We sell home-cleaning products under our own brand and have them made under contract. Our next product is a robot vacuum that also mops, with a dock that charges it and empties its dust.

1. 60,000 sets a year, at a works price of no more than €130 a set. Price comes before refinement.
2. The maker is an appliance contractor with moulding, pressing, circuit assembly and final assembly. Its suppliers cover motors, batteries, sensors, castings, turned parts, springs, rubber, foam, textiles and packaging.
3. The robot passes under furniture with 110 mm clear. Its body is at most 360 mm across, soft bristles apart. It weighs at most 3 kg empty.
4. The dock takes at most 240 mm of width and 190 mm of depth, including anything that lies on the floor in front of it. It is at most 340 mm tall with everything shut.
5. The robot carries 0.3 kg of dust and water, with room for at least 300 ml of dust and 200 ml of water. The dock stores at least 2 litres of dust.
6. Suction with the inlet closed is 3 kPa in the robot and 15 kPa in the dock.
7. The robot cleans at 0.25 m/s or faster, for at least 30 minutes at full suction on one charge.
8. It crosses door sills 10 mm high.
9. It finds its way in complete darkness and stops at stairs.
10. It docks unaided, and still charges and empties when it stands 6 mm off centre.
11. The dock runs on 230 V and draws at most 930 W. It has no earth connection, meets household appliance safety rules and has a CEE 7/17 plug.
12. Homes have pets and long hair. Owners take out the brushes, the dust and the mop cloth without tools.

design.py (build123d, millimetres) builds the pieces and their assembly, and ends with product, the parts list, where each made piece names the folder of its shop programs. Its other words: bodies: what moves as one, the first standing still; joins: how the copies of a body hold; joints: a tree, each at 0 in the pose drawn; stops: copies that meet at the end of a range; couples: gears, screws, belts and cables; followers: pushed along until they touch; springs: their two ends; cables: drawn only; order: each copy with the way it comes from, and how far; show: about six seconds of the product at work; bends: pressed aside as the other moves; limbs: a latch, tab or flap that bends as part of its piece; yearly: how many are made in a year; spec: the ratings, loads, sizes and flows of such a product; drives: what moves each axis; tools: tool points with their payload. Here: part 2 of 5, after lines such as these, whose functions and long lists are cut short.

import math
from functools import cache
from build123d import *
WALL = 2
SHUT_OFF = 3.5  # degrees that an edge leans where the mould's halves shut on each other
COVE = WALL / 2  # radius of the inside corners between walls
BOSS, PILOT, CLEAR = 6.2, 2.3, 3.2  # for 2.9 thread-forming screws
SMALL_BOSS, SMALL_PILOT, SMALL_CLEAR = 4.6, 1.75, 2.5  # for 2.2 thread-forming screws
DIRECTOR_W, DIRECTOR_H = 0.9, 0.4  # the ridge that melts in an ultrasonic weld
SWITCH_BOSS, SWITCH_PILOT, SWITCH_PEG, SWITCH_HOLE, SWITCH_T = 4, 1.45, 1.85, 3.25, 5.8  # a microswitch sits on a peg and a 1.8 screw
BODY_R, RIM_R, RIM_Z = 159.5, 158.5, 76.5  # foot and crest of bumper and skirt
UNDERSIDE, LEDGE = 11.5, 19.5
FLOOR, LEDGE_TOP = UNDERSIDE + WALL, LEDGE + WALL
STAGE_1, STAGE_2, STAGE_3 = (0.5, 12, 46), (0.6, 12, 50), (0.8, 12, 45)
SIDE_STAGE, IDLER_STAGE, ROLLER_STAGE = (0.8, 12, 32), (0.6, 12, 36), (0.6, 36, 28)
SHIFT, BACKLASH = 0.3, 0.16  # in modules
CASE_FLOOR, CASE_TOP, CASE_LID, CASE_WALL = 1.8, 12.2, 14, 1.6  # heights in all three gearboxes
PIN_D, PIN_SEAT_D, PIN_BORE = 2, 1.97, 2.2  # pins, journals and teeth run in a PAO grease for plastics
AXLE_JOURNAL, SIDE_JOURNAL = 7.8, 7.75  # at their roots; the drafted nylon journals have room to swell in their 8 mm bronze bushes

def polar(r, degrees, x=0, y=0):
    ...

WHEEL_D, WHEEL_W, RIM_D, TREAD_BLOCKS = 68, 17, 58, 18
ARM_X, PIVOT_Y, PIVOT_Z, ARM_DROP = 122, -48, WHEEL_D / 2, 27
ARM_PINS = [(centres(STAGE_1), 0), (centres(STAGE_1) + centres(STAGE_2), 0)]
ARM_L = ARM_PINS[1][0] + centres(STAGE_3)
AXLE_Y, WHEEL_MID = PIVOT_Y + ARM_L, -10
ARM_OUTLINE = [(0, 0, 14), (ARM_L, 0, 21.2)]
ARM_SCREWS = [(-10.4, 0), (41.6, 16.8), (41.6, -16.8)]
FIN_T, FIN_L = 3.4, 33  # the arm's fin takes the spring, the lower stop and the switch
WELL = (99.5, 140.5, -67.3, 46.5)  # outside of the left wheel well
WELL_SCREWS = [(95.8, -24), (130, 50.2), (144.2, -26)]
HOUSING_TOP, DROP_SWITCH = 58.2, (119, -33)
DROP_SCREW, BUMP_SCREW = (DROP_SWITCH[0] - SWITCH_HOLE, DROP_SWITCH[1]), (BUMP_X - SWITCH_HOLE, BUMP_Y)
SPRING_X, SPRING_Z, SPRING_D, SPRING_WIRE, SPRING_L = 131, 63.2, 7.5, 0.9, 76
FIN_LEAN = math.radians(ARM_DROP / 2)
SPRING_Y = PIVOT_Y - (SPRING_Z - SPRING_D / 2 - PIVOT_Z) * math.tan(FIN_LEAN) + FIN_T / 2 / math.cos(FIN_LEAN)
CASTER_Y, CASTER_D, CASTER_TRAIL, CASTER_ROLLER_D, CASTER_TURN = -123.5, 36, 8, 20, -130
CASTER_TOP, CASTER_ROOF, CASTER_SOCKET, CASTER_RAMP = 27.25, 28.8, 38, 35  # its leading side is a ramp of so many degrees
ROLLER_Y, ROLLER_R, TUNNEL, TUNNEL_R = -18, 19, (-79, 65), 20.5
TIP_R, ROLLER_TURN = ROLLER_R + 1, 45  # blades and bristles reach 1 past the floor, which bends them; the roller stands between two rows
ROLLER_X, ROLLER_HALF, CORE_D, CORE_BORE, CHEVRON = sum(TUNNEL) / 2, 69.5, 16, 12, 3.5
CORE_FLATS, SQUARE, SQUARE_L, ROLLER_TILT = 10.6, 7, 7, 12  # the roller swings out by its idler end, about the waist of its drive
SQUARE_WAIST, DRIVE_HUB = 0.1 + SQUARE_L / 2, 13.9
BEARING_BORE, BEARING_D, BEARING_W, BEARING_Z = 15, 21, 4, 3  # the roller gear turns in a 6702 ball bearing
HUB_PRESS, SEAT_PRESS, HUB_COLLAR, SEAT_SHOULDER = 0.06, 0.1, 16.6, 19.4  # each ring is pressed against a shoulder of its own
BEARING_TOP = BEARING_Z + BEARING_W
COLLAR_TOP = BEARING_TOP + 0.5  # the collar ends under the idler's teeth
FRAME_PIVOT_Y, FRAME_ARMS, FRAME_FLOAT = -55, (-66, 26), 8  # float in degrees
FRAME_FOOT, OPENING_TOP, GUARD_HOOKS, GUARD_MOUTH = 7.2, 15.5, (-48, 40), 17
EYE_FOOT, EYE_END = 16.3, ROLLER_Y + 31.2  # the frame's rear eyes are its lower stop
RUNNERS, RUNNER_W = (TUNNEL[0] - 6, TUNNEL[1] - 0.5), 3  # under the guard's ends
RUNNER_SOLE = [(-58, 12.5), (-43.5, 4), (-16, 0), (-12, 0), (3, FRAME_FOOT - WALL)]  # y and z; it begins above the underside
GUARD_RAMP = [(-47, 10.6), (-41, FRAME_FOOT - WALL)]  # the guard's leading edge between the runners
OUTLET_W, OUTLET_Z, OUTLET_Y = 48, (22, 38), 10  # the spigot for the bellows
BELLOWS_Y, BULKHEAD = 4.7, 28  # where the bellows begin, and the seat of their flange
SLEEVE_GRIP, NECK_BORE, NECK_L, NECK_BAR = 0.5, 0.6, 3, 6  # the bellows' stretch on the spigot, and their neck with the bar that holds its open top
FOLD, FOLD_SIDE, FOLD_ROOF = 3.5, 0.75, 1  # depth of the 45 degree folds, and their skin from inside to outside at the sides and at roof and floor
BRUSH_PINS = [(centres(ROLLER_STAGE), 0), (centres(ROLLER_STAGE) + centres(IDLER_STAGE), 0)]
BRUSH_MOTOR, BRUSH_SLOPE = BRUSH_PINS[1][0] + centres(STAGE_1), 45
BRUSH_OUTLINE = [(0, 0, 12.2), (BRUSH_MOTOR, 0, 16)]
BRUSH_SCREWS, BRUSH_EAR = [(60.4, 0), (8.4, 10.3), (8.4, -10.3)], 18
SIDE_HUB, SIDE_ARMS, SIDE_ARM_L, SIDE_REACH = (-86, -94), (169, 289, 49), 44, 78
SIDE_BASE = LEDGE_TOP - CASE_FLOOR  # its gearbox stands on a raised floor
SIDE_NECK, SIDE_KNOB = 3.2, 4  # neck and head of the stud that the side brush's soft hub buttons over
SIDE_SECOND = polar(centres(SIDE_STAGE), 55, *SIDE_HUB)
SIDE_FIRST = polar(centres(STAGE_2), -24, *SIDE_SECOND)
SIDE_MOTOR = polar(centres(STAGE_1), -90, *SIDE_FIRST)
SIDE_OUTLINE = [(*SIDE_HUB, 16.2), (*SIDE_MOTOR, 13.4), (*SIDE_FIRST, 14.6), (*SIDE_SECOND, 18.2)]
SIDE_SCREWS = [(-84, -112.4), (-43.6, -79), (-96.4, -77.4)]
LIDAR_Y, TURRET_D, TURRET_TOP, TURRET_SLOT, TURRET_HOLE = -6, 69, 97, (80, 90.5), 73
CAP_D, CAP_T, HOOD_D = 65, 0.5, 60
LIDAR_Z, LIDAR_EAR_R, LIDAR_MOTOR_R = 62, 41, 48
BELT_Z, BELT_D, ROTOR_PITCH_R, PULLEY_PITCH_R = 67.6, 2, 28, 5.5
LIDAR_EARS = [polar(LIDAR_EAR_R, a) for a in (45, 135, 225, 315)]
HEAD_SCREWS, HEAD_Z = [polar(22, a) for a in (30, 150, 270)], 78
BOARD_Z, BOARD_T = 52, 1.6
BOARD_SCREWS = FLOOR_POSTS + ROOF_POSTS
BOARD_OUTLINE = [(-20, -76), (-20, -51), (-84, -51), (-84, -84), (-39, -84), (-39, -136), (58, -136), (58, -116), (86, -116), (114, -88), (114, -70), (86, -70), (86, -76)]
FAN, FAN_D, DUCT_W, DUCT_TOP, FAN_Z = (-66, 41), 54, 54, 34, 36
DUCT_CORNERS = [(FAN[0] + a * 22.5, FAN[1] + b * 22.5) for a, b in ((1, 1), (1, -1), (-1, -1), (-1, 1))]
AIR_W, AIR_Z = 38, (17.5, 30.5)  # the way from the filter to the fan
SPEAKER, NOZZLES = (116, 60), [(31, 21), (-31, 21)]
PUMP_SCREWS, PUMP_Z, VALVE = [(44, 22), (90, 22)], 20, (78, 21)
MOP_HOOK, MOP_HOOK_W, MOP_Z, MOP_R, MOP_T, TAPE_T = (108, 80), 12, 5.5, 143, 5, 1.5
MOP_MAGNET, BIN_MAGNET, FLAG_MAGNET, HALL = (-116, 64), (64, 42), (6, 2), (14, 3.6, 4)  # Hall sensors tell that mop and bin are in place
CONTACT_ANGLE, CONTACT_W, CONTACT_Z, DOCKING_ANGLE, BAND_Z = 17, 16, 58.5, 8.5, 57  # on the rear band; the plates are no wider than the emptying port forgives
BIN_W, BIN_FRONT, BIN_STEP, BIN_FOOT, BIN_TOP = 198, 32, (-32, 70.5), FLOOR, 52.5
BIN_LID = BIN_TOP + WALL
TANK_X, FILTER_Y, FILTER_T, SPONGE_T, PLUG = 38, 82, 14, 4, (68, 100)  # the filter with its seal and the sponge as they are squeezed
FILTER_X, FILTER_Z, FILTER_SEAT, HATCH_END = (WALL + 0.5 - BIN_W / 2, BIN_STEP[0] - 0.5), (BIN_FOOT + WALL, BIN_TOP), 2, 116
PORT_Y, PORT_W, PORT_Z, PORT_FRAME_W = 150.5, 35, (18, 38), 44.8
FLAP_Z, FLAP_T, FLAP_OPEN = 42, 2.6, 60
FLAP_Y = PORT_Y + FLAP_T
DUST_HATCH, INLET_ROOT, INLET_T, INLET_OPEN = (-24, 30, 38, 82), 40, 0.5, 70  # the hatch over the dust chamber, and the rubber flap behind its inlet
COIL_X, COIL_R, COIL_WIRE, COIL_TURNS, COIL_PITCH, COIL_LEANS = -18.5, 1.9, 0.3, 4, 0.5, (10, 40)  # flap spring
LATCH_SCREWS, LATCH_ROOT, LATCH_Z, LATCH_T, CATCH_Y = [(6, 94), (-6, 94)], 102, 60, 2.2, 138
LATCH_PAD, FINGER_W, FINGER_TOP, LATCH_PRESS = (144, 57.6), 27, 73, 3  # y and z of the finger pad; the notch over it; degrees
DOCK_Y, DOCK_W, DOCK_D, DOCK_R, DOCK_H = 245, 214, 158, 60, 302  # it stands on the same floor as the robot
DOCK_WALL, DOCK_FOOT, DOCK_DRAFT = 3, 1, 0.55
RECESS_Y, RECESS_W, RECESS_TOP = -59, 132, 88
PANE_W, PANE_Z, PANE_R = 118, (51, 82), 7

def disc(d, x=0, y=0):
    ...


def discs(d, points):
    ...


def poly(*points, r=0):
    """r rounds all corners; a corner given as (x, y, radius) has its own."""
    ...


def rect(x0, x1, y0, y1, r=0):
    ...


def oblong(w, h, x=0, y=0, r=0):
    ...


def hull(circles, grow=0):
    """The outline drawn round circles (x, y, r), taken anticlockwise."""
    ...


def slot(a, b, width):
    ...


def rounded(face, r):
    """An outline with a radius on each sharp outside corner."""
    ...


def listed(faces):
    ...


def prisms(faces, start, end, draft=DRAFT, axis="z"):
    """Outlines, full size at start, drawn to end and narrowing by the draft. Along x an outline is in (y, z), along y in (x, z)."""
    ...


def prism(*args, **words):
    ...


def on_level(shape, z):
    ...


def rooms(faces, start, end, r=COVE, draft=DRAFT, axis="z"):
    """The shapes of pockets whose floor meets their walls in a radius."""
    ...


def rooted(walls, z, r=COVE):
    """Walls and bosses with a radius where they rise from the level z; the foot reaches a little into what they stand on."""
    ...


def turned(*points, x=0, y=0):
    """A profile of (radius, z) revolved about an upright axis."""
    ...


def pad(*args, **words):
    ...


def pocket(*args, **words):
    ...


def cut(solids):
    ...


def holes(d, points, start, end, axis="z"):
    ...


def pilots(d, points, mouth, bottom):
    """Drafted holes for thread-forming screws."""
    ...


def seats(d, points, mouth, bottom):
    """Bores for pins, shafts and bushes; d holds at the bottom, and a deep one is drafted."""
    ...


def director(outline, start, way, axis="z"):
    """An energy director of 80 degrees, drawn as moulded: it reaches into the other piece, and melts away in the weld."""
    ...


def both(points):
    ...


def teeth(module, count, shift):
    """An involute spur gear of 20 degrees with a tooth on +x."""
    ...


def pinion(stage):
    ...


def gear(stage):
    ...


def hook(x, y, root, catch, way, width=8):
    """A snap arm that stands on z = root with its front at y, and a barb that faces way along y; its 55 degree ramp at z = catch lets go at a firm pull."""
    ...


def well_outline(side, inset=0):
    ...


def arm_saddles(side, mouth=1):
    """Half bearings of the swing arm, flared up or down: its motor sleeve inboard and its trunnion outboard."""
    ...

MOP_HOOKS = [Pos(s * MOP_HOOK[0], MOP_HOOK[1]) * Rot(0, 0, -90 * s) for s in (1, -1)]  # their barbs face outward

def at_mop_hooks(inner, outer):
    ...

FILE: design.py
@cache
def make_lidar_base():
    top = LIDAR_Z + WALL
    with BuildPart() as base:
        pad([hull([(0, 0, 35), (0, -LIDAR_MOTOR_R, 14)]), *[slot((0, 0), p, 8) for p in LIDAR_EARS]], LIDAR_Z, top, 0)
        add(turned((0, top), (14, top), (14, top + 1), (12.46, top + 1), (12.4, top + 7.4), (12, top + 8), (0, top + 8)))  # the 6805 bearing is bonded on here
        pocket(disc(21), top + 8, top)
        holes(15, [(0, 0)], LIDAR_Z, top)
        holes(6.1, [(0, -LIDAR_MOTOR_R)], LIDAR_Z, top)
        holes(2.2, both([(8.5, -LIDAR_MOTOR_R)]), LIDAR_Z, top)
        holes(SMALL_CLEAR, LIDAR_EARS, LIDAR_Z, top)
    return base.part


@cache
def make_lidar_rotor():
    foot, drum = LIDAR_Z + 3, ROTOR_PITCH_R - BELT_D / 2
    with BuildPart() as rotor:
        add(turned((16.8, foot + 7), (18.55, foot + 7), (18.62, foot + 0.5), (19, foot), (20.4, foot), (20.6, foot + 7), (24.8, foot + 7), (25, foot), (29.5, foot), (29.5, foot + 1.2),
                   (drum + 0.02, foot + 1.55), (drum - 0.06, foot + 9), (16.8, foot + 9)))
        pad(discs(SMALL_BOSS, HEAD_SCREWS), foot + 9, HEAD_Z)
        pilots(SMALL_PILOT, HEAD_SCREWS, HEAD_Z, foot + 7)
    return rotor.part


@cache
def make_lidar_hood():
    foot, drum = BELT_Z + 1.3, ROTOR_PITCH_R - BELT_D / 2
    with BuildPart() as hood:
        pad(disc(HOOD_D), foot, TURRET_TOP - 4.5)
        fillet(hood.edges().group_by(Axis.Z)[-1], 1.5)
        cut(turned((0, foot), (drum + 0.45, foot), (drum + 0.12, foot + 0.5), (drum - 0.12, TURRET_TOP - 6.5), (0, TURRET_TOP - 6.5)))
        pad([Rot(0, 0, a) * rect(drum - 1.2, drum + 1, -0.8, 0.8) for a in (90, 210, 330)], TURRET_TOP - 6, LIDAR_Z + 12)  # ribs that stand on the rotor
    return hood.part


@cache
def make_lidar_pulley():  # about its groove
    bottom = PULLEY_PITCH_R - BELT_D / 2
    with BuildPart() as pulley:
        add(turned((0.98, -2.4), (6, -2.3), (6, -1.3), (bottom, -0.95), (bottom, 0.95), (6, 1.3), (6, 2.3), (0.98, 2.4)))
    return pulley.part


# ---------------------------------------------------------------- gears, at their heights in a gearbox
def motor_pinion(shaft):
    with BuildPart() as part:
        pad(pinion(STAGE_1), 2.4, 6.4, 0)
        seats(shaft - 0.04, [(0, 0)], 2.4, 6.4)  # pressed on the motor's shaft
    return part.part


@cache
def make_motor_pinion():
    return motor_pinion(2)


@cache
def make_roller_pinion():
    return motor_pinion(2.3)


@cache
def make_first_gear():
    with BuildPart() as part:
        pad(gear(STAGE_1), 2.7, 5.7, 0)
        pad(pinion(STAGE_2), 5.7, 11.8, 0)
        pad(disc(5), 2.7, 2.15, 0)
        pocket(disc(18) - disc(7.5), 2.7, 3.9, 0)
        holes(PIN_BORE, [(0, 0)], 2, 12)
    return part.part


@cache
def make_second_gear():
    with BuildPart() as part:
        pad(gear(STAGE_2), 8, 11.5, 0)
        pad(pinion(STAGE_3), 2.15, 8, 0)
        pocket(disc(24.5) - disc(6), 9.9, 11.5, 0)
        pad(disc(5), 11.5, 11.85, 0)
        holes(PIN_BORE, [(0, 0)], 2, 12)
    return part.part


def output_gear(stage, journal, drive, shoulder, end):
    """The last wheel, on a shaft that ends in the shape drive."""
    root = stage[0] * (stage[2] - 2.5 - 2 * SHIFT)
    pad(gear(stage), 2.4, 7.4, 0)
    pocket(disc(root - 3.6) - disc(9.2), 7.4, 4.6)
    pad(disc(9.2), 2.15, 2.4, 0)
    pad(disc(journal), 2.15, shoulder, 0.52)  # turns in the bush
    pad(drive, shoulder, end)

def axle_flats(grow=0):
    return disc(7.5 + 2 * grow) & oblong(6 + 2 * grow, 12)


@cache
def make_wheel_gear():
    with BuildPart() as part:
        output_gear(STAGE_3, AXLE_JOURNAL, axle_flats(), -9.3, -15.5)
        pad(disc(9.2), 7.4, 8.8)
        pad(disc(7.96), 8.8, 13.6, 0.52)  # turns in the lid
        pocket(disc(4.4), 13.6, -5.5)
        pilots(PILOT, [(0, 0)], -15.5, -4.5)
    return part.part


@cache
def make_side_gear():
    with BuildPart() as part:
        output_gear(SIDE_STAGE, SIDE_JOURNAL, oblong(5, 5, r=0.6), -3.3, -8.2)
        pad(disc(4), 7.4, 11.85)
        pad(disc(2.9), 11.85, CASE_LID, 0)  # turns in the lid
        pad(disc(13), 2.15, 2.4, 0)  # this collar passes a pull at the brush to the chassis, and spares the bush
        seats(PIN_SEAT_D, [(0, 0)], -8.2, -1)  # for the brush's stud
        pocket(disc(1.75), -1.5, 5.6)
    return part.part


@cache
def make_idler_gear():
    with BuildPart() as part:
        pad(gear(IDLER_STAGE), 7.8, 11.5, 0)
        pocket(disc(16) - disc(5.5), 9.9, 11.5, 0)
        pad(disc(4.4), 7.8, 2.15)
        pad(disc(5), 11.5, 11.85, 0)
        holes(PIN_BORE, [(0, 0)], 2, 12)
    return part.part


@cache
def make_roller_gear():
    with BuildPart() as part:
        pad(teeth(ROLLER_STAGE[0], ROLLER_STAGE[2], SHIFT), COLLAR_TOP, 11.6, 0)
        pad(disc(HUB_COLLAR), COLLAR_TOP, BEARING_TOP, 0)
        pad(disc(BEARING_BORE + HUB_PRESS), BEARING_TOP, BEARING_Z, 0)  # seat of the 6702 bearing's inner ring
        pad(disc(BEARING_BORE + HUB_PRESS), BEARING_Z, BEARING_Z - 0.6, 30)  # lead-in
        pad(disc(DRIVE_HUB), BEARING_Z, 0.1)
        pad(disc(DRIVE_HUB), 11.6, 12, 0)
        # Two sides of the socket drive the roller's square over its whole length; the other two flare from the waist, to let it swing
        for end in (0.1, 12):
            rise, sides = (SQUARE + 0.2) / 2, prism(oblong(SQUARE + 0.2, 20), SQUARE_WAIST, end, -0.52)
            reach = math.copysign(min(abs(end - SQUARE_WAIST), SQUARE_L / 2 + 1.5), end - SQUARE_WAIST)
            flare = rise + abs(reach) * math.tan(math.radians(ROLLER_TILT + 0.5))
            side = [(rise, SQUARE_WAIST), (flare, SQUARE_WAIST + reach), (flare + 0.1, end + math.copysign(0.5, reach))]
            cut(prism(poly(*side, *[(-y, z) for y, z in side[::-1]]), -9, 9, 0, "x") & sides)
    return part.part


def gear_case(outline, screws, pins):
    """Floor, walls, screw bosses and pin seats of a gearbox; it is open at the top."""
    pad(hull(outline), 0, CASE_TOP)
    cut(rooms(hull(outline, -CASE_WALL), CASE_TOP, CASE_FLOOR, CASE_WALL / 2))
    add([p & prism(hull(outline, -0.4), 0, CASE_TOP, 0) for p in prisms(discs(SMALL_BOSS + 0.3, screws), CASE_FLOOR, CASE_TOP)])
    pad(discs(5, pins), CASE_FLOOR, 2, 0)
    pilots(SMALL_PILOT, screws, CASE_TOP, CASE_FLOOR)
    seats(PIN_SEAT_D, pins, 2, 0)


def gear_lid(outline, screws, pins):
    pad(outline, CASE_TOP, CASE_LID, 0)
    pad(discs(5, pins), CASE_TOP, 12, 0)
    holes(SMALL_CLEAR, screws, CASE_TOP, CASE_LID)
    seats(PIN_D + 0.08, pins, 12, CASE_LID)


# ---------------------------------------------------------------- wheel module: x runs from the pivot to the axle, z outboard
def arm_fin(grow=0):
    return Rot(0, 0, ARM_DROP / 2) * rect(-FIN_T / 2 - grow, FIN_T / 2 + grow, 12.8, FIN_L + grow)


@cache
def make_left_arm_case():
    with BuildPart() as case:
        gear_case(ARM_OUTLINE, ARM_SCREWS, ARM_PINS)
        pad(arm_fin(), 0, CASE_TOP)
        pocket(Rot(0, 0, ARM_DROP / 2) * oblong(6, 1.6, 0, 30), CASE_TOP, 8.2, 1)  # the spring's hook lies here
        add(turned((12.55, 0), (12.55, 1), (15.1, 1), (15.1, 0), (14.85, -20.2), (14.3, -20.2), (14.25, -24), (12.85, -24)))  # sleeve round the motor: the inboard journal
        holes(PIN_SEAT_D, ARM_PINS[:1], 0, 1.5)
        add(rooted(prisms(disc(15.6, ARM_L), 0, -9), 0))
        pad(disc(12, ARM_L), CASE_FLOOR, 2, 0)
        seats(11.91, [(ARM_L, 0)], -9, -1)  # for the sintered bush
        pocket(disc(8.6, ARM_L), -2, 3)
        holes(6.6, [(0, 0)], -1, 3)
        holes(2.8, [(0, 8.5), (0, -8.5)], -1, 3)
    return case.part


@cache
def make_right_arm_case():
    with BuildPart() as case:
        add(make_left_arm_case())
        mirror(about=Plane.XZ, mode=Mode.REPLACE)
    return case.part


@cache
def make_arm_lid():
    with BuildPart() as lid:
        gear_lid(hull(ARM_OUTLINE), ARM_SCREWS, ARM_PINS)
        pad(disc(12, ARM_L), CASE_TOP, 9)
        add(turned((0, CASE_LID), (5.6, CASE_LID), (5.55, 16.6), (4, 16.6), (3.95, 19), (3.6, 19.4), (0, 19.4)))  # outboard trunnion
        pocket(disc(5), CASE_TOP, 17.8)
        seats(8.15, [(ARM_L, 0)], 9, CASE_LID)
    return lid.part


def wheel_rim():
    low, high = WHEEL_MID - WHEEL_W / 2, WHEEL_MID + WHEEL_W / 2
    return [(RIM_D / 2 - 0.3, low), (RIM_D / 2, WHEEL_MID), (RIM_D / 2 - 0.3, high)]


@cache
def make_wheel():
    low, high = WHEEL_MID - WHEEL_W / 2, WHEEL_MID + WHEEL_W / 2
    with BuildPart() as wheel:
        add(turned(*wheel_rim(), (RIM_D / 2 - 2, high), (RIM_D / 2 - 2.2, -9.3, COVE), (10.4, -9.3, COVE), (10.2, -2), (8.8, -2), (8.6, -9.3, COVE / 2), (0, -9.3), (0, -17.4), (6, -17.4),
                   (6.2, -11.3, COVE), (RIM_D / 2 - 2.2, -11.3, COVE), (RIM_D / 2 - 2, low)))  # the inner ring is a labyrinth against hair
        pad([Rot(0, 0, a) * rect(5, RIM_D / 2 - 1.5, -0.7, 0.7) for a in range(0, 360, 60)], -11.3, -16)
        pocket(axle_flats(0.04), -9.3, -15.5)
        pocket(oblong(5.96, 2.2), -15.5, -16)  # room for the scar of the axle's gate
        holes(CLEAR, [(0, 0)], -18, -15)
    return wheel.part


@cache
def make_tyre():
    with BuildPart() as tyre:
        for way, phase in ((1, 0), (-1, 180 / TREAD_BLOCKS)):  # two rows of staggered blocks
            gaps = [Rot(0, 0, phase + 360 * k / TREAD_BLOCKS) * poly((32, -1.5), (36, -2.6), (36, 2.6), (32, 1.5)) for k in range(TREAD_BLOCKS)]
            pad(disc(WHEEL_D) - gaps, WHEEL_MID, WHEEL_MID + way * WHEEL_W / 2)
        cut(turned((0, WHEEL_MID - WHEEL_W / 2), *wheel_rim(), (0, WHEEL_MID + WHEEL_W / 2)))
    return tyre.part


@cache
def make_left_wheel_housing():
    reach = (HOUSING_TOP - PIVOT_Z) * math.tan(FIN_LEAN) + FIN_T / 2 / math.cos(FIN_LEAN)
    arch = (prism(disc(WHEEL_D + 3.4, AXLE_Y, PIVOT_Z), 90, 130, 0, "x") & prism(rect(WELL[0] + WALL - 0.1, ARM_X + 0.2, -60, 60), PIVOT_Z, 75)).solid()
    with BuildPart() as housing:
        pad(well_outline(1, 0.24), PIVOT_Z, HOUSING_TOP)
        add(prism(disc(WHEEL_D + 7, AXLE_Y, PIVOT_Z), 90, 130, 0, "x") & prism(rect(WELL[0] + 0.24, ARM_X + 2, -60, 60), PIVOT_Z, 75))
        fillet(on_level(housing, HOUSING_TOP).filter_by(Axis.Y).filter_by(lambda e: abs(e.center().X - ARM_X) < WALL), COVE)
        pad([slot((x, y), (min(max(x, WELL[0] + 5), WELL[1] - 5), min(y, WELL[3] - 5)), 7.6) for x, y in WELL_SCREWS], PIVOT_Z, PIVOT_Z + WALL, 0)
        pad(oblong(10, 3, SPRING_X, SPRING_Y + SPRING_L + 1.5), HOUSING_TOP, SPRING_Z + 4.5)  # spring anchor
        pad([oblong(1.6, 7, SPRING_X + s * 3.6, SPRING_Y + SPRING_L + 6) for s in (1, -1)], HOUSING_TOP, SPRING_Z + 1)
        pad(disc(SWITCH_PEG, DROP_SWITCH[0] + SWITCH_HOLE, DROP_SWITCH[1]), HOUSING_TOP, HOUSING_TOP + 2.9, 0)
        cut(rooms(well_outline(1, WALL - 0.1), PIVOT_Z, HOUSING_TOP - WALL))
        cut(arch.fillet(COVE, arch.edges().filter_by(GeomType.ELLIPSE)))
        cut(arm_saddles(1, -1))
        pad(rect(ARM_X + 1, WELL[1] - 3, AXLE_Y - 1.2, AXLE_Y + 1.2), HOUSING_TOP - WALL, PIVOT_Z + ARM_OUTLINE[1][2], 0)  # the robot's weight rests on the arm here
        pad(disc(SWITCH_BOSS, *DROP_SCREW), HOUSING_TOP - WALL, HOUSING_TOP - 6)
        pilots(SWITCH_PILOT, [DROP_SCREW], HOUSING_TOP, HOUSING_TOP - 5)
        pocket(rect(ARM_X - 0.5, ARM_X + CASE_TOP + 0.5, PIVOT_Y - reach - 0.3, PIVOT_Y + reach), HOUSING_TOP - 3, HOUSING_TOP, 0)  # its rear end stops the fin when the wheel drops
        pocket(oblong(1.6, 5, SPRING_X, SPRING_Y + SPRING_L + 1.5), SPRING_Z + 4.5, SPRING_Z - 0.5, 1)
        holes(CLEAR, WELL_SCREWS, PIVOT_Z, PIVOT_Z + WALL)
    return housing.part


@cache
def make_right_wheel_housing():
    with BuildPart() as housing:
        add(make_left_wheel_housing())
        mirror(about=Plane.YZ, mode=Mode.REPLACE)
    return housing.part


def coil(outer, wire, length):
    with BuildPart() as spring:
        with BuildSketch():
            Circle(outer / 2)
            Circle(outer / 2 - wire, mode=Mode.SUBTRACT)
        extrude(amount=length)
    return spring.part


@cache
def make_wheel_spring():
    return coil(SPRING_D, SPRING_WIRE, SPRING_L)


# ---------------------------------------------------------------- caster, about its stem
def caster_pocket():
    return rooms(rect(-9.2, 9.2, CASTER_TRAIL - 11.2, 24, 1.5), 4, CASTER_ROLLER_D + 1)[0]


def caster_bore(side):
    axle = (CASTER_TRAIL, CASTER_ROLLER_D / 2)
    return prism(disc(2.96, *axle), side * 9, side * 12.5, 0, "x") + prism(disc(3.4, *axle), side * 12.2, side * 30, 0, "x")


def caster_ramp(lift=0):
    """What the ramp takes off the cup's leading side: it leads a sill from the height of the bumper's foot down to the roller."""
    y, z, slope = CASTER_TRAIL - CASTER_ROLLER_D / 2, 5 + lift, math.tan(math.radians(CASTER_RAMP))
    return prism(poly((y + z / slope, 0), (y - 20, z + 20 * slope), (y - 20, 0)), -30, 30, 0, "x")


@cache
def make_caster_cup():
    r, top = CASTER_D / 2, CASTER_TOP
    bowl = turned((0, 5), (r - 6, 5), (r - 2, 6.5), (r - 0.2, 10), (r, top - 1), (0, top - 1)) - caster_ramp()
    room = (turned((0, 6.8), (r - 6.3, 6.8), (r - 3.2, 8), (r - 2, 10.5), (r - 1.8, top), (0, top)) - caster_ramp(2.2)).solid()
    with BuildPart() as cup:
        add(bowl)
        cut(room.fillet(COVE, room.faces().filter_by(GeomType.PLANE).sort_by(Axis.Y)[0].edges()))  # rounded all round the ramp
        add(bowl & prism(rect(-11.6, 11.6, CASTER_TRAIL - 13.2, 22), 5, CASTER_ROLLER_D + 3))
        pad(disc(9), CASTER_ROLLER_D + 2, top)
        cut([caster_pocket(), caster_bore(1), caster_bore(-1)])
        seats(STEM_D - 0.04, [(0, 0)], top, CASTER_ROLLER_D)
    return cup.part


@cache
def make_caster_roller():
    r = CASTER_ROLLER_D / 2
    with BuildPart() as roller:
        with BuildSketch(Plane.XZ):
            with BuildLine():
                ThreePointArc((r - 2, -8.4), (r, 0), (r - 2, 8.4))
                Polyline((r - 2, 8.4), (r - 3.5, 8.4), (r - 3.7, 1), (3.6, 1), (3.4, 8.8), (1.66, 8.8), (1.57, 0), (1.66, -8.8), (3.4, -8.8), (3.6, -1), (r - 3.7, -1), (r - 3.5, -8.4), (r - 2, -8.4))
            make_face()
        revolve(axis=Axis.Z)
    return roller.part


STEM_D, STEM_FOOT, STEM_COLLAR, STEM_NECK = 4, 6, 7, 3.2  # the foot is pressed into the cup up to the collar
STEM_GROOVE = (CASTER_SOCKET - CASTER_TOP + 0.05, CASTER_SOCKET - CASTER_TOP + 0.65)
GRIP_D, GRIP_WIRE, GRIP_GAP = 4.6, 0.45, 55  # a split ring springs out over the chassis, and closes into its groove at a firm pull
STEM_PROFILE = [(0, -STEM_FOOT), (STEM_D / 2 - 0.4, -STEM_FOOT), (STEM_D / 2, 0.5 - STEM_FOOT), (STEM_D / 2, 0), (STEM_COLLAR / 2, 0), (STEM_COLLAR / 2, CASTER_ROOF - CASTER_TOP - 0.05),
                (STEM_D / 2, CASTER_ROOF - CASTER_TOP - 0.05), (STEM_D / 2, STEM_GROOVE[1] + 1.2), (STEM_D / 2 - 0.5, STEM_GROOVE[1] + 2), (0, STEM_GROOVE[1] + 2)]


@cache
def make_caster_stem():
    with BuildPart() as stem:
        add(turned(*STEM_PROFILE))
        pocket(disc(STEM_COLLAR) - disc(STEM_NECK), *STEM_GROOVE, 0)
    return stem.part


@cache
def make_grip_ring():
    with BuildPart() as ring:
        with BuildSketch(Plane.XZ):
            with Locations(((GRIP_D - GRIP_WIRE) / 2, 0)):
                Circle(GRIP_WIRE / 2)
        revolve(axis=Axis.Z, revolution_arc=360 - GRIP_GAP)
    return ring.part


# ---------------------------------------------------------------- side brush
@cache
def make_side_gear_lid():
    with BuildPart() as lid:
        gear_lid([hull(SIDE_OUTLINE, 0.1), *discs(6, SIDE_SCREWS)], SIDE_SCREWS, [SIDE_FIRST, SIDE_SECOND])
        pad(disc(6, *SIDE_HUB), CASE_TOP, 12, 0)
        seats(3.1, [SIDE_HUB], 12, CASE_LID)
        holes(6.6, [SIDE_MOTOR], CASE_TOP, CASE_LID)
        holes(2.8, [(SIDE_MOTOR[0] + d, SIDE_MOTOR[1]) for d in (-8.5, 8.5)], CASE_TOP, CASE_LID)
    return lid.part


@cache
def make_side_brush_stud():  # about the end of the side gear's shaft; its shank is knurled
    neck, knob = SIDE_NECK / 2, SIDE_KNOB / 2
    with BuildPart() as stud:
        add(turned((0, 7), (PIN_D / 2 - 0.2, 7), (PIN_D / 2, 6.8), (PIN_D / 2, 0), (neck, 0), (neck, -1.8), (knob, -2.5, 0.2), (knob, -2.8, 0.2), (1.3, -3.9), (0, -3.9)))
    return stud.part


SIDE_ARM_Z = (9, 4.6)  # middle of an arm at the hub and at its end


def side_arm_line():
    """A place on the floor plan's +x, with z along the drooping arm."""
    return Plane((9, 0, SIDE_ARM_Z[0]), x_dir=(0, 1, 0), z_dir=(SIDE_ARM_L - 9, 0, SIDE_ARM_Z[1] - SIDE_ARM_Z[0])).location


@cache
def make_side_brush():
    top, length = SIDE_BASE - 3.3, math.hypot(SIDE_ARM_L - 9, SIDE_ARM_Z[0] - SIDE_ARM_Z[1])
    arm = side_arm_line() * (prism(oblong(4.4, 3.6, r=1.4), -1, length, 0) - prism(disc(2), length - 6, length, 0))
    with BuildPart() as brush:
        add(turned((0, 7), (9, 7), (11, SIDE_ARM_Z[0]), (10.8, top - 0.5), (0, top - 0.5)))  # hub
        add([Rot(0, 0, a) * arm for a in SIDE_ARMS])
        pocket(disc(18) - disc(9.6), top, 9.6, 1)
        pad(disc(9.4), top - 1, top, 0)
        pocket(oblong(5.06, 5.06, r=0.6), top, SIDE_BASE - 8.2)
        holes(5, [(0, 0)], 7, SIDE_BASE - 10)
        holes(SIDE_NECK + 0.1, [(0, 0)], 7, top)  # stretches over the stud's head
    return brush.part


@cache
def make_side_bristles():  # a tuft, along the arm at +x; drawn as the floor bends it up
    length = math.hypot(SIDE_ARM_L - 9, SIDE_ARM_Z[0] - SIDE_ARM_Z[1])
    with BuildPart() as tuft:
        add(side_arm_line() * prism(disc(2), length - 6, length + 1, 0))
        for k in range(-2, 3):
            start, end = Vector(SIDE_ARM_L + 0.4, 0.3 * k, SIDE_ARM_Z[1] - 0.05), Vector(SIDE_REACH, 1.3 * k, 0.7)
            add(Solid.make_cone(0.42, 0.62, (end - start).length, Plane(start, z_dir=end - start)))
    return tuft.part


# ---------------------------------------------------------------- main brush
def tunnel_section(radius, lean):
    """A half round about the roller over walls that lean in by lean toward their foot."""
    arc = Edge.make_three_point_arc((ROLLER_Y + radius, ROLLER_R), (ROLLER_Y, ROLLER_R + radius), (ROLLER_Y - radius, ROLLER_R))
    corners = [(ROLLER_Y - radius, ROLLER_R), (ROLLER_Y - radius + lean, FRAME_FOOT), (ROLLER_Y + radius - lean, FRAME_FOOT), (ROLLER_Y + radius, ROLLER_R)]
    return Face(Wire([arc, *[Edge.make_line(a, b) for a, b in zip(corners, corners[1:])]]))


def tunnel_room():
    room = (prism(tunnel_section(TUNNEL_R, -0.15), -100, 100, 0, "x") & prism(rect(*TUNNEL, -60, 30), FRAME_FOOT, 50)).solid()
    ends = room.faces().sort_by(Axis.X)
    return room.fillet(COVE, [e for end in (ends[0], ends[-1]) for e in end.edges() if e.center().Z > FRAME_FOOT + 1])


def split_block(outline, low, high):
    """A block that is drafted both ways from the roller's axis, where the mould parts."""
    return prism(outline, ROLLER_R, high) + prism(outline, ROLLER_R, low)


def outlet_section(grow=0, taller=0):
    return rect(-OUTLET_W / 2 - grow, OUTLET_W / 2 + grow, OUTLET_Z[0] - grow - taller, OUTLET_Z[1] + grow + taller, 4 + grow)


def axle_notch(width, x0, x1):
    return prism(hull([(ROLLER_Y, ROLLER_R, width / 2), (ROLLER_Y, 0, width / 2 + 0.3)]), x0, x1, 0, "x")


CASE_X, DRIVE_NOTCH = TUNNEL[1] + WALL + 0.2, 10.6
CASE_SCREWS = [(ROLLER_Y - BRUSH_EAR * 2**0.5, ROLLER_R), (ROLLER_Y, ROLLER_R + BRUSH_EAR * 2**0.5)]


@cache
def make_brush_frame():
    ends, (front, top) = rect(TUNNEL[0] - WALL, TUNNEL[1] + WALL, -60, 30), CASE_SCREWS
    with BuildPart() as frame:
        add(prism(tunnel_section(TUNNEL_R + WALL, 0.15), -100, 100, 0, "x") & split_block(ends, FRAME_FOOT, 50))
        add(split_block(rect(TUNNEL[0] - 10, TUNNEL[0], ROLLER_Y - 8.2, ROLLER_Y + 8.2), FRAME_FOOT, ROLLER_R + 8))  # pocket for the idler block
        add(prism(outlet_section(0.2), ROLLER_Y + 6, OUTLET_Y, 0.52, "y"))
        for x, way in zip(FRAME_ARMS, (1, -1)):  # arms with trunnions
            add(prism(slot((FRAME_PIVOT_Y, ROLLER_R), (ROLLER_Y - TUNNEL_R, ROLLER_R), 5.4) + disc(8, FRAME_PIVOT_Y, ROLLER_R), -99, 99, 0, "x") & split_block(oblong(3.8, 60, x, -45), 10, 30))
            pad(disc(6, FRAME_PIVOT_Y, ROLLER_R), x, x + way * 6.4, 0, "x")
        for x in GUARD_HOOKS:  # eyes for the guard's hooks; the rear ones are the lower stop
            pad([rect(x - 6.4, x + 6.4, ROLLER_Y - 28, ROLLER_Y - 22), rect(x - 6.4, x + 6.4, ROLLER_Y + 22, EYE_END)], EYE_FOOT, ROLLER_R, 0)
        add(split_block(rect(CASE_X - 9, CASE_X + 1, front[0] - 2.6, front[0] + 4), ROLLER_R - 2.4, ROLLER_R + 2.4))
        pad(rect(CASE_X - 9, CASE_X + 1, top[0] - 2.5, top[0] + 2.5), top[1] - 4, top[1] + 2.4)
        pocket(oblong(90, 90, ROLLER_Y, 30), CASE_X, CASE_X + 5, 0, "x")
        cut(tunnel_room())
        pocket(outlet_section(-1.9), OUTLET_Y, ROLLER_Y, 0.52, "y")
        cut(prism(rect(TUNNEL[0] - 8, TUNNEL[0] - 2, -60, 30), ROLLER_R + 6, FRAME_FOOT, -2) & prism(rect(-99, 0, ROLLER_Y - 6.25, ROLLER_Y + 6.25), FRAME_FOOT, ROLLER_R + 6, 0.52))
        cut([axle_notch(DRIVE_NOTCH, TUNNEL[1] - 1, CASE_X + 4), axle_notch(7, TUNNEL[0] - 3, TUNNEL[0] + 1)])
        pocket([oblong(9, 2.6, x, ROLLER_Y + s * 24.3) for x in GUARD_HOOKS for s in (1, -1)], EYE_FOOT, ROLLER_R, 0)
        holes(SMALL_PILOT, CASE_SCREWS, CASE_X, CASE_X - 7, "x")
    return frame.part


@cache
def make_brush_gear_case():  # x runs from the roller to the motor
    ears = [(BRUSH_EAR, BRUSH_EAR), (BRUSH_EAR, -BRUSH_EAR)]
    with BuildPart() as case:
        pad([slot(p, (BRUSH_EAR, 0), 7) for p in ears], 0, CASE_FLOOR, 0)
        gear_case(BRUSH_OUTLINE, BRUSH_SCREWS, BRUSH_PINS)
        pad([disc(BEARING_D + 2 * CASE_WALL), rect(0, 7, -11.4, 11.4)], CASE_FLOOR, BEARING_TOP)  # the bearing's boss, webbed to the screw bosses
        pocket(discs(1.4, [(5.5, 10.9), (5.5, -10.9)]), 0, 4)  # cores the webs
        pocket(disc(BEARING_D + 0.6), BEARING_TOP, CASE_TOP, -0.6)
        pocket(disc(BEARING_D + 0.6), BEARING_TOP, BEARING_TOP - 0.4, 45)  # lead-in
        pocket(disc(BEARING_D - SEAT_PRESS), BEARING_Z, BEARING_TOP, -0.52)  # seat of the 6702 bearing's outer ring
        pocket(disc(SEAT_SHOULDER), BEARING_Z, CASE_FLOOR)
        holes(DRIVE_HUB + 0.7, [(0, 0)], 0, CASE_FLOOR)  # a narrow gap keeps hair from the bearing
        holes(10.1, [(BRUSH_MOTOR, 0)], 0, 3)
        holes(2.8, [(BRUSH_MOTOR, 8), (BRUSH_MOTOR, -8)], 0, 3)
        holes(SMALL_CLEAR, ears, 0, 3)
    return case.part


@cache
def make_brush_gear_lid():
    with BuildPart() as lid:
        gear_lid(hull(BRUSH_OUTLINE), BRUSH_SCREWS, BRUSH_PINS)
    return lid.part


def chevron(width, half=ROLLER_HALF):
    line = [(-half, CHEVRON), (0, -CHEVRON), (half, CHEVRON)]
    return poly(*[(x, y - width / 2) for x, y in line], *[(x, y + width / 2) for x, y in line[::-1]])


def core_section(grow=0):
    return disc(CORE_BORE + grow) & oblong(CORE_FLATS + grow, 20)


def core_bore(side):
    return prism(Rot(0, 0, -BRUSH_SLOPE) * core_section(), side * ROLLER_HALF, side * 1, 0.52, "x")


@cache
def make_roller_core():  # along x
    with BuildPart() as core:
        pad(disc(CORE_D), -ROLLER_HALF, ROLLER_HALF, 0, "x")
        add([Rot(a, 0, 0) * prism(chevron(5, ROLLER_HALF - 1), 3, 11.5) for a in (0, 180)])
        cut([Rot(a, 0, 0) * prism(chevron(2, ROLLER_HALF - 2.6), 8.5, 12, 0) for a in (0, 180)])
        cut([core_bore(1), core_bore(-1)])
    return core.part


@cache
def make_roller_blade():  # drawn free; its groove squeezes it
    with BuildPart() as blade:
        pad(chevron(2.3, ROLLER_HALF - 2.7), 8.5, 11.5, 0)
        pad(chevron(2.3, ROLLER_HALF - 2.7), 11.5, TIP_R + 1, 3)
        add(prism(disc(2 * TIP_R), -99, 99, 0, "x"), mode=Mode.INTERSECT)
    return blade.part


@cache
def make_bristle_row():  # tufts in a V on a backing strip
    with BuildPart() as row:
        pad((disc(CORE_D + 2.4) - disc(CORE_D + 0.18)) & poly((0, 0), polar(20, -26), polar(20, 26)), 2 - ROLLER_HALF, ROLLER_HALF - 2, 0, "x")
        add([Rot(abs(x) * 0.52 - 17, 0, 0) * prism(disc(2.2, x), CORE_D / 2 + 0.6, TIP_R, 0, "y") for x in range(-65, 66, 5)])
    return row.part


def roller_end():
    """Flange and plug that both ends of the roller have; z points out of the roller."""
    add(turned((0, 0), (9, 0), (9, 0.7), (5, 1.5), (0, 1.5)))
    pad(core_section(0.04), 0, -10, 0.52)


@cache
def make_roller_drive_end():
    shoulder = CASE_X + SQUARE_WAIST + SQUARE_L / 2 - ROLLER_X - ROLLER_HALF
    with BuildPart() as end:
        roller_end()
        pad(disc(9.6), 1.5, 3.4, 0)
        pad(oblong(SQUARE + 0.1, SQUARE + 0.1, r=0.9), 3.4, shoulder, 0.52)
        pad(oblong(SQUARE - 0.1, SQUARE - 0.1, r=0.8), shoulder, shoulder + 1, 30)
        pocket(disc(7.4), -10, -0.8)
        pocket(disc(3.8), -0.8, shoulder - 1)
    return end.part


@cache
def make_roller_idler_end():
    with BuildPart() as end:
        roller_end()
        pad(disc(6), 1.5, 4.3, 0)
        pocket(disc(7.4), -10, -3.4)
        seats(2.96, [(0, 0)], 4.3, -1.8)  # for the steel stub
    return end.part


@cache
def make_idler_block():
    with BuildPart() as block:
        pad(oblong(12, 12, r=1.5), 0, 5.8)
        seats(5.97, [(0, 0)], 0, 4)  # for the sintered bush
        holes(3.4, [(0, 0)], 0, 6)
    return block.part


def guard_blocks():
    """The plans of the ramp and of the runners, drafted both ways from the top of the guard's plate, and cut from these by their side views."""
    ramp = rect(*RUNNERS, GUARD_RAMP[0][0] - 1, ROLLER_Y - 20) - [oblong(10.4, 99, x, ROLLER_Y) for x in GUARD_HOOKS]
    runners = [oblong(RUNNER_W, 99, x, ROLLER_Y) for x in RUNNERS]
    return [[prism(face, FRAME_FOOT, 16, SHUT_OFF) + prism(face, FRAME_FOOT, -1) for face in listed(plan)] for plan in (ramp, runners)]


@cache
def make_brush_guard():
    under, wall = FRAME_FOOT - WALL, ROLLER_Y - TUNNEL_R - WALL - 0.2
    (nose, low), (tip, high) = GUARD_RAMP[0], RUNNER_SOLE[0]
    ramp = poly(*GUARD_RAMP, (wall + 1, under), (wall + 1, FRAME_FOOT), (wall, FRAME_FOOT), (wall - 0.05, FRAME_FOOT + 0.5), (nose + 1.4, low + 1.5), (nose + 0.05, low + 1.5))
    runner = poly(*RUNNER_SOLE, (RUNNER_SOLE[-1][0], FRAME_FOOT), (wall, FRAME_FOOT), (wall - 0.1, low), (tip + 0.05, high + 2))
    with BuildPart() as guard:
        pad([rect(TUNNEL[0] - 10, TUNNEL[1] + 1.5, ROLLER_Y - 22.4, ROLLER_Y + 22.4), *[oblong(8, 50.6, x, ROLLER_Y) for x in GUARD_HOOKS]], under, FRAME_FOOT, 0)
        pocket(rect(TUNNEL[0] + 2, TUNNEL[1] - 2.5, ROLLER_Y - GUARD_MOUTH, ROLLER_Y + GUARD_MOUTH, 2), under, FRAME_FOOT, 0)
        for side, blocks in zip((ramp, runner), guard_blocks()):  # these lift the frame, and then the robot, over a sill
            add([block & prism(side, -99, 99, 0, "x") for block in blocks])
        pad(oblong(2, 10, TUNNEL[0] - 5, ROLLER_Y), FRAME_FOOT, ROLLER_R - 6.05)  # holds the idler block up
        add([hook(x, ROLLER_Y + s * 25.3, FRAME_FOOT, ROLLER_R + 0.05, s) for x in GUARD_HOOKS for s in (1, -1)])
    return guard.part


LIP_SECTION, LIP_ENDS = [(0, 0), (5.4, 0), (5.4, -1.2), (1.7, -1.2), (0.4, -4.7), (-0.6, -4.7)], (TUNNEL[0], TUNNEL[1] - 2.5)


@cache
def make_scraper_lip():  # behind the roller and 0.5 over the floor, it turns what is swept up into the tunnel
    with BuildPart() as lip:
        pad(poly(*LIP_SECTION), *LIP_ENDS, 0, "x")
    return lip.part


@cache
def make_pivot_cap():  # about its screw
    with BuildPart() as cap:
        pad(rect(-10.3, 4, -5.7, 5.7, 1.5), 0, WALL, 0)
        holes(CLEAR, [(0, 0)], 0, WALL)
    return cap.part


@cache
def make_bellows():  # Shore A 30; two thin folds let the brush frame float
    crest, end, roof = OUTLET_Y + SLEEVE_GRIP + FOLD, BIN_FRONT - 1.8, OUTLET_Z[1] + NECK_BORE
    bore = [(BELLOWS_Y, -SLEEVE_GRIP), (OUTLET_Y, -SLEEVE_GRIP), (crest, FOLD), (crest + FOLD, 0), (crest + 2 * FOLD, FOLD), (crest + 3 * FOLD - NECK_BORE, NECK_BORE), (end, NECK_BORE)]

    def skin(side, top):
        return Solid.make_loft([(Plane.XZ.offset(-y).location * outlet_section(grow + side, top - side)).outer_wire() for y, grow in bore], ruled=True)

    with BuildPart() as bellows:
        add(skin(FOLD_SIDE, FOLD_ROOF))
        pad(outlet_section(1.1), BELLOWS_Y, OUTLET_Y + 1, 0, "y")  # sleeve
        pad(outlet_section(2.2), BULKHEAD - NECK_L, BULKHEAD, 0, "y")
        pad(outlet_section(3.6), BULKHEAD, end, 0, "y")  # the bin's seal presses on this flange
        pad(rect(-OUTLET_W / 2 - 2, OUTLET_W / 2 + 2, roof - 4, roof + NECK_BAR, 2), BULKHEAD - NECK_L, end, 0, "y")
        cut(skin(0, 0))
    return bellows.part


# ---------------------------------------------------------------- fan duct, bin, tank and mop
def air_way(grow=0):
    return rect(FAN[0] - AIR_W / 2 - grow, FAN[0] + AIR_W / 2 + grow, AIR_Z[0] - grow, AIR_Z[1] + grow, 2 + grow)


@cache
def make_fan_duct():
    inner = DUCT_W - 2 * WALL
    with BuildPart() as duct:
        pad(oblong(DUCT_W, DUCT_W, *FAN, 4), FLOOR, DUCT_TOP)
        pad(oblong(DUCT_W + 6, DUCT_W - 8, *FAN), FLOOR, FLOOR + WALL, 0)  # flanges for the welding horn
        fillet(on_level(duct, FLOOR + WALL).filter_by(Axis.Y).sort_by(Axis.X)[1:3], COVE / 2)
        pad(discs(SMALL_BOSS, DUCT_CORNERS), DUCT_TOP, FAN_Z, 0)
        cut(rooms(rounded((oblong(inner, inner - 9.6, *FAN) + oblong(inner - 9.6, inner, *FAN)).face(), 1.5), FLOOR, DUCT_TOP - WALL))
        pocket(air_way(), FAN[1] + DUCT_W / 2 + 1, FAN[1] + DUCT_W / 2 - 3, 0, "y")
        holes(30, [FAN], DUCT_TOP - WALL, DUCT_TOP)
        pilots(SMALL_PILOT, DUCT_CORNERS, FAN_Z, 25.2)
        seats(2.7, DUCT_CORNERS, FLOOR, 24)  # two of these take the chassis's pegs
        outer, inner = DUCT_W - WALL + DIRECTOR_W, DUCT_W - WALL - DIRECTOR_W
        director(oblong(outer, outer, *FAN, 3 + DIRECTOR_W / 2) - oblong(inner, inner, *FAN, 3 - DIRECTOR_W / 2), FLOOR, -1)
    return duct.part


@cache
def make_fan_seat():  # drawn free; the fan squeezes it to 2
    with BuildPart() as seat:
        pad(disc(46) - disc(30), 0, 3, 0)
    return seat.part

@cache
def make_duct_seal():  # drawn free; the bin squeezes it to 2.8
    with BuildPart() as seal:
        pad(oblong(AIR_W + 8, AIR_Z[1] - AIR_Z[0] + 8, r=6) - oblong(AIR_W, AIR_Z[1] - AIR_Z[0], r=2), 0, 4, 0)
    return seal.part


@cache
def make_inlet_seal():  # drawn free; the bellows squeeze it to 2
    with BuildPart() as seal:
        pad(outlet_section(3.6) - outlet_section(0.3), 0, 3, 0)
    return seal.part


@cache
def make_exhaust_foam():
    with BuildPart() as foam:
        pad(oblong(22, 24, r=2), 0, 10, 0)
    return foam.part


def bin_outline(inset=0, port=True):
    half = BIN_W / 2 - inset
    outline = (rect(-half, half, BIN_FRONT + inset, 180, 4) - rect(-120, BIN_STEP[0] + inset, 0, BIN_STEP[1] + inset)) & disc(2 * (BODY_R - 0.2 - inset))
    return outline - oblong(PORT_FRAME_W + 0.2 + 2 * inset, 40, 0, PORT_Y - inset + 20) if port else outline


def bin_rooms(inset=WALL):
    """Dust chamber with the filter's bay, and water tank."""
    return bin_outline(inset) - oblong(2 * inset - WALL, 300, TANK_X - WALL / 2, 100) - rect(BIN_STEP[0] + WALL - inset, BIN_STEP[0] + inset, 60, FILTER_Y + FILTER_T + SPONGE_T + inset)


def bin_front_holes():
    return [prism(outlet_section(-1), BIN_FRONT - 5, BIN_FRONT + 3, 0, "y"), prism(air_way(), BIN_STEP[1] - 5, BIN_STEP[1] + 3, 0, "y"), prism(disc(8, *VALVE), BIN_FRONT - 5, BIN_FRONT + 3, 0, "y")]


def bin_port():
    return prism(rect(-PORT_W / 2, PORT_W / 2, *PORT_Z, 3), PORT_Y + 2, PORT_Y - 3, 0, "y")


@cache
def make_bin():
    left, right = WALL - BIN_W / 2, BIN_STEP[0]
    with BuildPart() as tub:
        pad(bin_outline(), BIN_TOP, BIN_FOOT)
        fillet(on_level(tub, BIN_FOOT).filter_by(lambda e: abs(e.center().X) > BIN_W / 2 - 1), COVE + WALL)  # along both sides and the front
        cut(rooms([rounded(room, WALL) for room in listed(bin_rooms())], BIN_TOP, BIN_FOOT + WALL))
        for y in (FILTER_Y - 1, FILTER_Y + FILTER_T + SPONGE_T + 1):  # rails of the filter
            pad([rect(left - 1, left + 3, y - 1, y + 1), rect(right - 3, right + 1, y - 1, y + 1)], BIN_FOOT + WALL - 0.3, BIN_TOP)
            pad(rect(left - 1, right + 1, y - 0.95, y + 0.95), BIN_FOOT + WALL - 0.3, AIR_Z[0], 0)
        pad([oblong(1.9, 2.9, s * 21.3, FLAP_Z) for s in (1, -1)], PORT_Y - 1, FLAP_Y - 1.65, 0, "y")  # close the flap's bearings
        cut(bin_front_holes() + [bin_port()])
    return tub.part


def filter_face(inset=0):
    left, right, low, high = FILTER_X[0] + inset, FILTER_X[1] - inset, FILTER_Z[0] + inset, FILTER_Z[1] - inset
    return poly((left, low, COVE), (right, low, COVE), (right, high), (left, high))


def hatch_outline(grow=0):
    """The filter comes out here."""
    return rect(FILTER_X[0] - 0.1 - grow, FILTER_X[1] + 0.1 + grow, FILTER_Y - 0.4 - grow, HATCH_END + grow, 0.3 + grow)


def dust_hatch_outline(grow=0):
    """The dust chamber is tipped out and wiped here."""
    x0, x1, y0, y1 = DUST_HATCH
    return rect(x0 - grow, x1 + grow, y0 - grow, y1 + grow, 6 + grow)


def magnet_seat(at):
    return disc(FLAG_MAGNET[0] + 2.8, *at) - disc(FLAG_MAGNET[0] + 0.2, *at)


@cache
def make_bin_lid():
    with BuildPart() as lid:
        pad(bin_outline(port=False), BIN_TOP, BIN_LID, 0)
        pad((rounded(bin_outline(WALL + 0.1).face(), WALL) - rounded(bin_outline(WALL + 1.4).face(), 0.7)) - oblong(7, 300, TANK_X - 1, 100) - rect(-120, -26, 60, HATCH_END + 2), BIN_TOP, BIN_TOP - 1.6, 0)  # tongue that locates the weld
        pad((disc(2 * BODY_R - 1.4) - disc(2 * BODY_R - 4.6)) & (oblong(BIN_W - 1, 100, 0, 160) - oblong(FINGER_W - 3, 400)), BIN_LID, BAND_Z - 0.5, 0)
        pad(magnet_seat(BIN_MAGNET), BIN_LID, BIN_LID + FLAG_MAGNET[1], 0)
        director(bin_outline((WALL - DIRECTOR_W) / 2) - bin_rooms((WALL + DIRECTOR_W) / 2), BIN_TOP, -1)  # all round, and along the wall between tank and dust
        pad(discs(SMALL_BOSS, LATCH_SCREWS), BIN_TOP, BIN_LID - 7.5)
        pad(rect(FILTER_X[0] + 2.25, FILTER_X[1] - 2.25, FILTER_Y - 2, FILTER_Y - 0.4), BIN_TOP, BIN_TOP - 2.9, 0)  # top rail of the filter
        pocket([hatch_outline(), dust_hatch_outline(), disc(16, *PLUG)], BIN_TOP, BIN_LID, 0)
        pilots(SMALL_PILOT, LATCH_SCREWS, BIN_LID, BIN_LID - 6)
    return lid.part


@cache
def make_bin_hatch():  # drawn free; the lid squeezes its rim
    with BuildPart() as hatch:
        pad([hatch_outline(1.9), oblong(14, 16, sum(FILTER_X) / 2, HATCH_END + 4, 4)], BIN_LID, BIN_LID + 1.4, 0)  # with a pull tab
        pad(hatch_outline(0.3), BIN_LID, BIN_TOP, 0)
    return hatch.part


@cache
def make_dust_hatch():  # drawn free; the lid squeezes its rim
    x0, x1, y0, y1 = DUST_HATCH
    with BuildPart() as hatch:
        pad([dust_hatch_outline(1.9), oblong(14, 14, x1 + 3, (y0 + y1) / 2, 4)], BIN_LID, BIN_LID + 1.2, 0)  # with a pull tab
        pad(dust_hatch_outline(0.3), BIN_LID, BIN_TOP, 0)
        pad([rect(x - 1.2, x + 1.2, y0 + 1, y1 - 1) for x in (x0 + (x1 - x0) * k / 4 for k in (1, 2, 3))], BIN_TOP, BIN_TOP - 6, 2)  # ribs against the suction
    return hatch.part


@cache
def make_inlet_flap():  # its top strip is bonded to the bin; the air lifts the rest, which keeps the dust in when the bin is carried
    with BuildPart() as flap:
        pad(rect(-OUTLET_W / 2 - 2, OUTLET_W / 2 + 2, OUTLET_Z[0] - 2, INLET_ROOT + 6, 2), 0, INLET_T, 0)
    return flap.part


@cache
def make_filter_seal():  # drawn free; the filter squeezes it onto the rails
    with BuildPart() as seal:
        pad(filter_face() - filter_face(3.2), 0, 3, 0)
    return seal.part


@cache
def make_filter_sponge():  # drawn free; it holds the filter on its seal
    with BuildPart() as sponge:
        pad(filter_face(), 0, SPONGE_T + 1, 0)
    return sponge.part


@cache
def make_tank_plug():
    with BuildPart() as plug:
        add(turned((0, 1.4), (10.5, 1.4), (10.5, 0), (8.35, 0), (8.35, -4), (7.4, -5), (6.1, -5), (6, 0), (0, 0)))
        pad(slot((9, 0), (15, 0), 7), 0, 1.4, 0)  # pull tab
        holes(0.6, [(0, 0)], 0, 1.4)  # lets air in as the pump draws; too fine to drip
    return plug.part


def latch_underside():
    (y, z), foot = LATCH_PAD, LATCH_SCREWS[0][1] - 5
    return [(foot, BIN_LID), (LATCH_ROOT - 2, BIN_LID), (LATCH_ROOT + 5, LATCH_Z), (CATCH_Y + 1, LATCH_Z), (y - 1, z), (BODY_R - 1, z)]


@cache
def make_bin_latch():  # a finger presses the pad down, and draws the bin out by the lip at its end
    under, top, (y, z) = latch_underside(), LATCH_Z + LATCH_T, LATCH_PAD
    lip = [(BODY_R - 1.1, z + 3.8), (BODY_R - 3.2, z + 3.8), (BODY_R - 3.4, z + WALL)]
    barb = [(CATCH_Y - 0.1, top), (CATCH_Y - 0.15, top + 1.95), (CATCH_Y - 1, top + 1.95), (CATCH_Y - 6, top)]
    side = [*under, *lip, (y + 0.5, z + WALL), (CATCH_Y + 1.8, top), *barb, (LATCH_ROOT + 4.3, top), (LATCH_ROOT - 2.7, BIN_LID + WALL), (under[0][0], BIN_LID + WALL)]
    with BuildPart() as latch:
        pad(poly(*side), -12, 12, 0, "x")
        add(prism(rect(-11, 11, 80, 170), BIN_LID, 70), mode=Mode.INTERSECT)
        holes(SMALL_CLEAR, LATCH_SCREWS, BIN_LID, BIN_LID + WALL)
    return latch.part


FLAP_W, FLAP_L = 38.4, 25.5


@cache
def make_flap():  # about its hinge, along x; it hangs toward -z and seals with its -y face
    with BuildPart() as flap:
        pad(poly((-FLAP_W / 2, -FLAP_L), (FLAP_W / 2, -FLAP_L), (FLAP_W / 2, 0), (COIL_X + 4, 0), (COIL_X + 4, -2.6), (-FLAP_W / 2, -2.6)), -FLAP_T, 0, 0, "y")
        pad(disc(3), -PORT_FRAME_W / 2 + 0.1, PORT_FRAME_W / 2 - 0.1, 0, "x")
    return flap.part


def coil_legs():
    low, high = map(math.radians, COIL_LEANS)
    return (COIL_R * math.cos(low) - COIL_WIRE / 2) / math.sin(low), (COIL_R * math.cos(high) + FLAP_T - COIL_WIRE / 2) / math.sin(high)


def coil_path():
    """Wound about z; the first leg lies on the flap, the second on the bin."""
    sweep_angle, legs = 360 * COIL_TURNS + sum(COIL_LEANS), coil_legs()
    helix = Rot(0, 0, -COIL_LEANS[0]) * Edge.make_helix(COIL_PITCH, COIL_PITCH * sweep_angle / 360, COIL_R)
    first, second = helix @ 0 - polar(legs[0], 90 - COIL_LEANS[0]), helix @ 1 + polar(legs[1], 90 + COIL_LEANS[1])
    return Wire([Edge.make_line(first, helix @ 0), helix, Edge.make_line(helix @ 1, second)])


@cache
def make_flap_spring():
    path = coil_path()
    with BuildPart() as spring:
        with BuildSketch(Plane(path @ 0, z_dir=path % 0)):
            Circle(COIL_WIRE / 2)
        sweep(path=path)
    return spring.part


def port_frame_openings():
    """The window, whose upper edge stops the flap, and the flap's bearings."""
    reach = math.sqrt((BODY_R - WALL - 0.2) ** 2 - (FLAP_W / 2) ** 2) - FLAP_Y
    window = rect(-FLAP_W / 2 - 0.5, FLAP_W / 2 + 0.5, BIN_FOOT + 2, FLAP_Z - reach / math.tan(math.radians(FLAP_OPEN)))
    return [prism(window, FLAP_Y, BODY_R + 1, 0, "y"), prism(slot((FLAP_Y, FLAP_Z), (PORT_Y - 3, FLAP_Z), 3.2), -30, 30, 0, "x")]


@cache
def make_port_frame():
    half, foot = PORT_FRAME_W / 2, BIN_FOOT + 0.2
    room = (prism(rect(WALL - half, half - WALL, foot + 1.6, BIN_TOP - WALL, 1.3), PORT_Y, BODY_R, axis="y") & prism(disc(2 * (BODY_R - WALL) - 0.4), 0, 60, 0)).solid()
    with BuildPart() as frame:
        add(prism(rect(-half, half, foot, BIN_TOP), PORT_Y, BODY_R + 1, axis="y") & prism(disc(2 * BODY_R - 0.4), 0, 60, 0))
        cut(room.fillet(COVE, room.faces().sort_by(Axis.Y)[-1].edges()))
        inset, ends = half - WALL / 2, [(foot + 1, FLAP_Z - 3), (FLAP_Z + 3, BIN_TOP - 1)]
        director([rect(s * inset - DIRECTOR_W / 2, s * inset + DIRECTOR_W / 2, *run) for s in (1, -1) for run in ends], PORT_Y, -1, "y")
        director([oblong(2 * inset - 3, DIRECTOR_W, 0, z) for z in (foot + 0.8, BIN_TOP - WALL / 2)], PORT_Y, -1, "y")
        cut(port_frame_openings())
    return frame.part


def mop_outline(inset=0):
    return (disc(2 * (MOP_R - inset)) & rect(-150, 150, 52 + inset, 150)) + rect(inset - 70, 70 - inset, 14 + inset, 70, 4)


@cache
def make_mop_holder():
    top = MOP_Z + WALL
    with BuildPart() as holder:
        pad(mop_outline(), MOP_Z, top, 0)
        pad([oblong(1.5, 104, x, 74) for x in (-56, -12, 12, 56)] + [oblong(240, 1.5, 0, 56), oblong(190, 1.5, 0, 98)], top, UNDERSIDE)  # ribs that bear on the chassis
        pad(discs(7, NOZZLES), top, UNDERSIDE - 1.2, 0)
        pad(magnet_seat(MOP_MAGNET), top, top + FLAG_MAGNET[1], 0)
        holes(4, NOZZLES, MOP_Z, UNDERSIDE)
        pocket(at_mop_hooks(0, 2.4), MOP_Z, top, 0)
        add([place * hook(0, 0, top, FLOOR + 4.05, 1, MOP_HOOK_W) for place in MOP_HOOKS])
    return holder.part


@cache
def make_mop_tape():  # self-adhesive hook sheet: it holds and backs the whole cloth, out to its edges
    with BuildPart() as tape:
        pad(mop_outline(), 0, TAPE_T, 0)
        holes(5, NOZZLES, 0, TAPE_T)
    return tape.part


@cache
def make_mop_cloth():  # drawn free; the robot squeezes its pile to 4 on the floor
    with BuildPart() as cloth:
        pad(mop_outline(), 0, MOP_T, 0)
    return cloth.part


@cache
def make_main_board():  # the bare board
    with BuildPart() as board:
        pad(poly(*BOARD_OUTLINE, r=2), 0, BOARD_T, 0)
        holes(CLEAR, BOARD_SCREWS, 0, BOARD_T)
    return board.part


# ---------------------------------------------------------------- dock, about its own centre
def dock_outline(inset=0):
    return oblong(DOCK_W - 2 * inset, DOCK_D - 2 * inset, r=DOCK_R - inset)


def recess(inner=False):
    """The hollow that the robot backs into; inner gives the other side of its wall."""
    floor = (RECESS_Y + DOCK_WALL, RECESS_W / 2 + 0.8, RECESS_TOP + 0.9, 13) if inner else (RECESS_Y, RECESS_W / 2, RECESS_TOP, 12)
    mouth = (-83, 110.5, 122, 36) if inner else (-83, 105, 117.5, 31)
    hollow = Solid.make_loft([(Plane.XZ.offset(-y).location * rect(-half, half, -60, top, r)).outer_wire() for y, half, top, r in (floor, mouth)], ruled=True)
    return hollow.rotate(Axis((0, floor[0], PANE_Z[0] - 3), (1, 0, 0)), 0.7) if inner else hollow
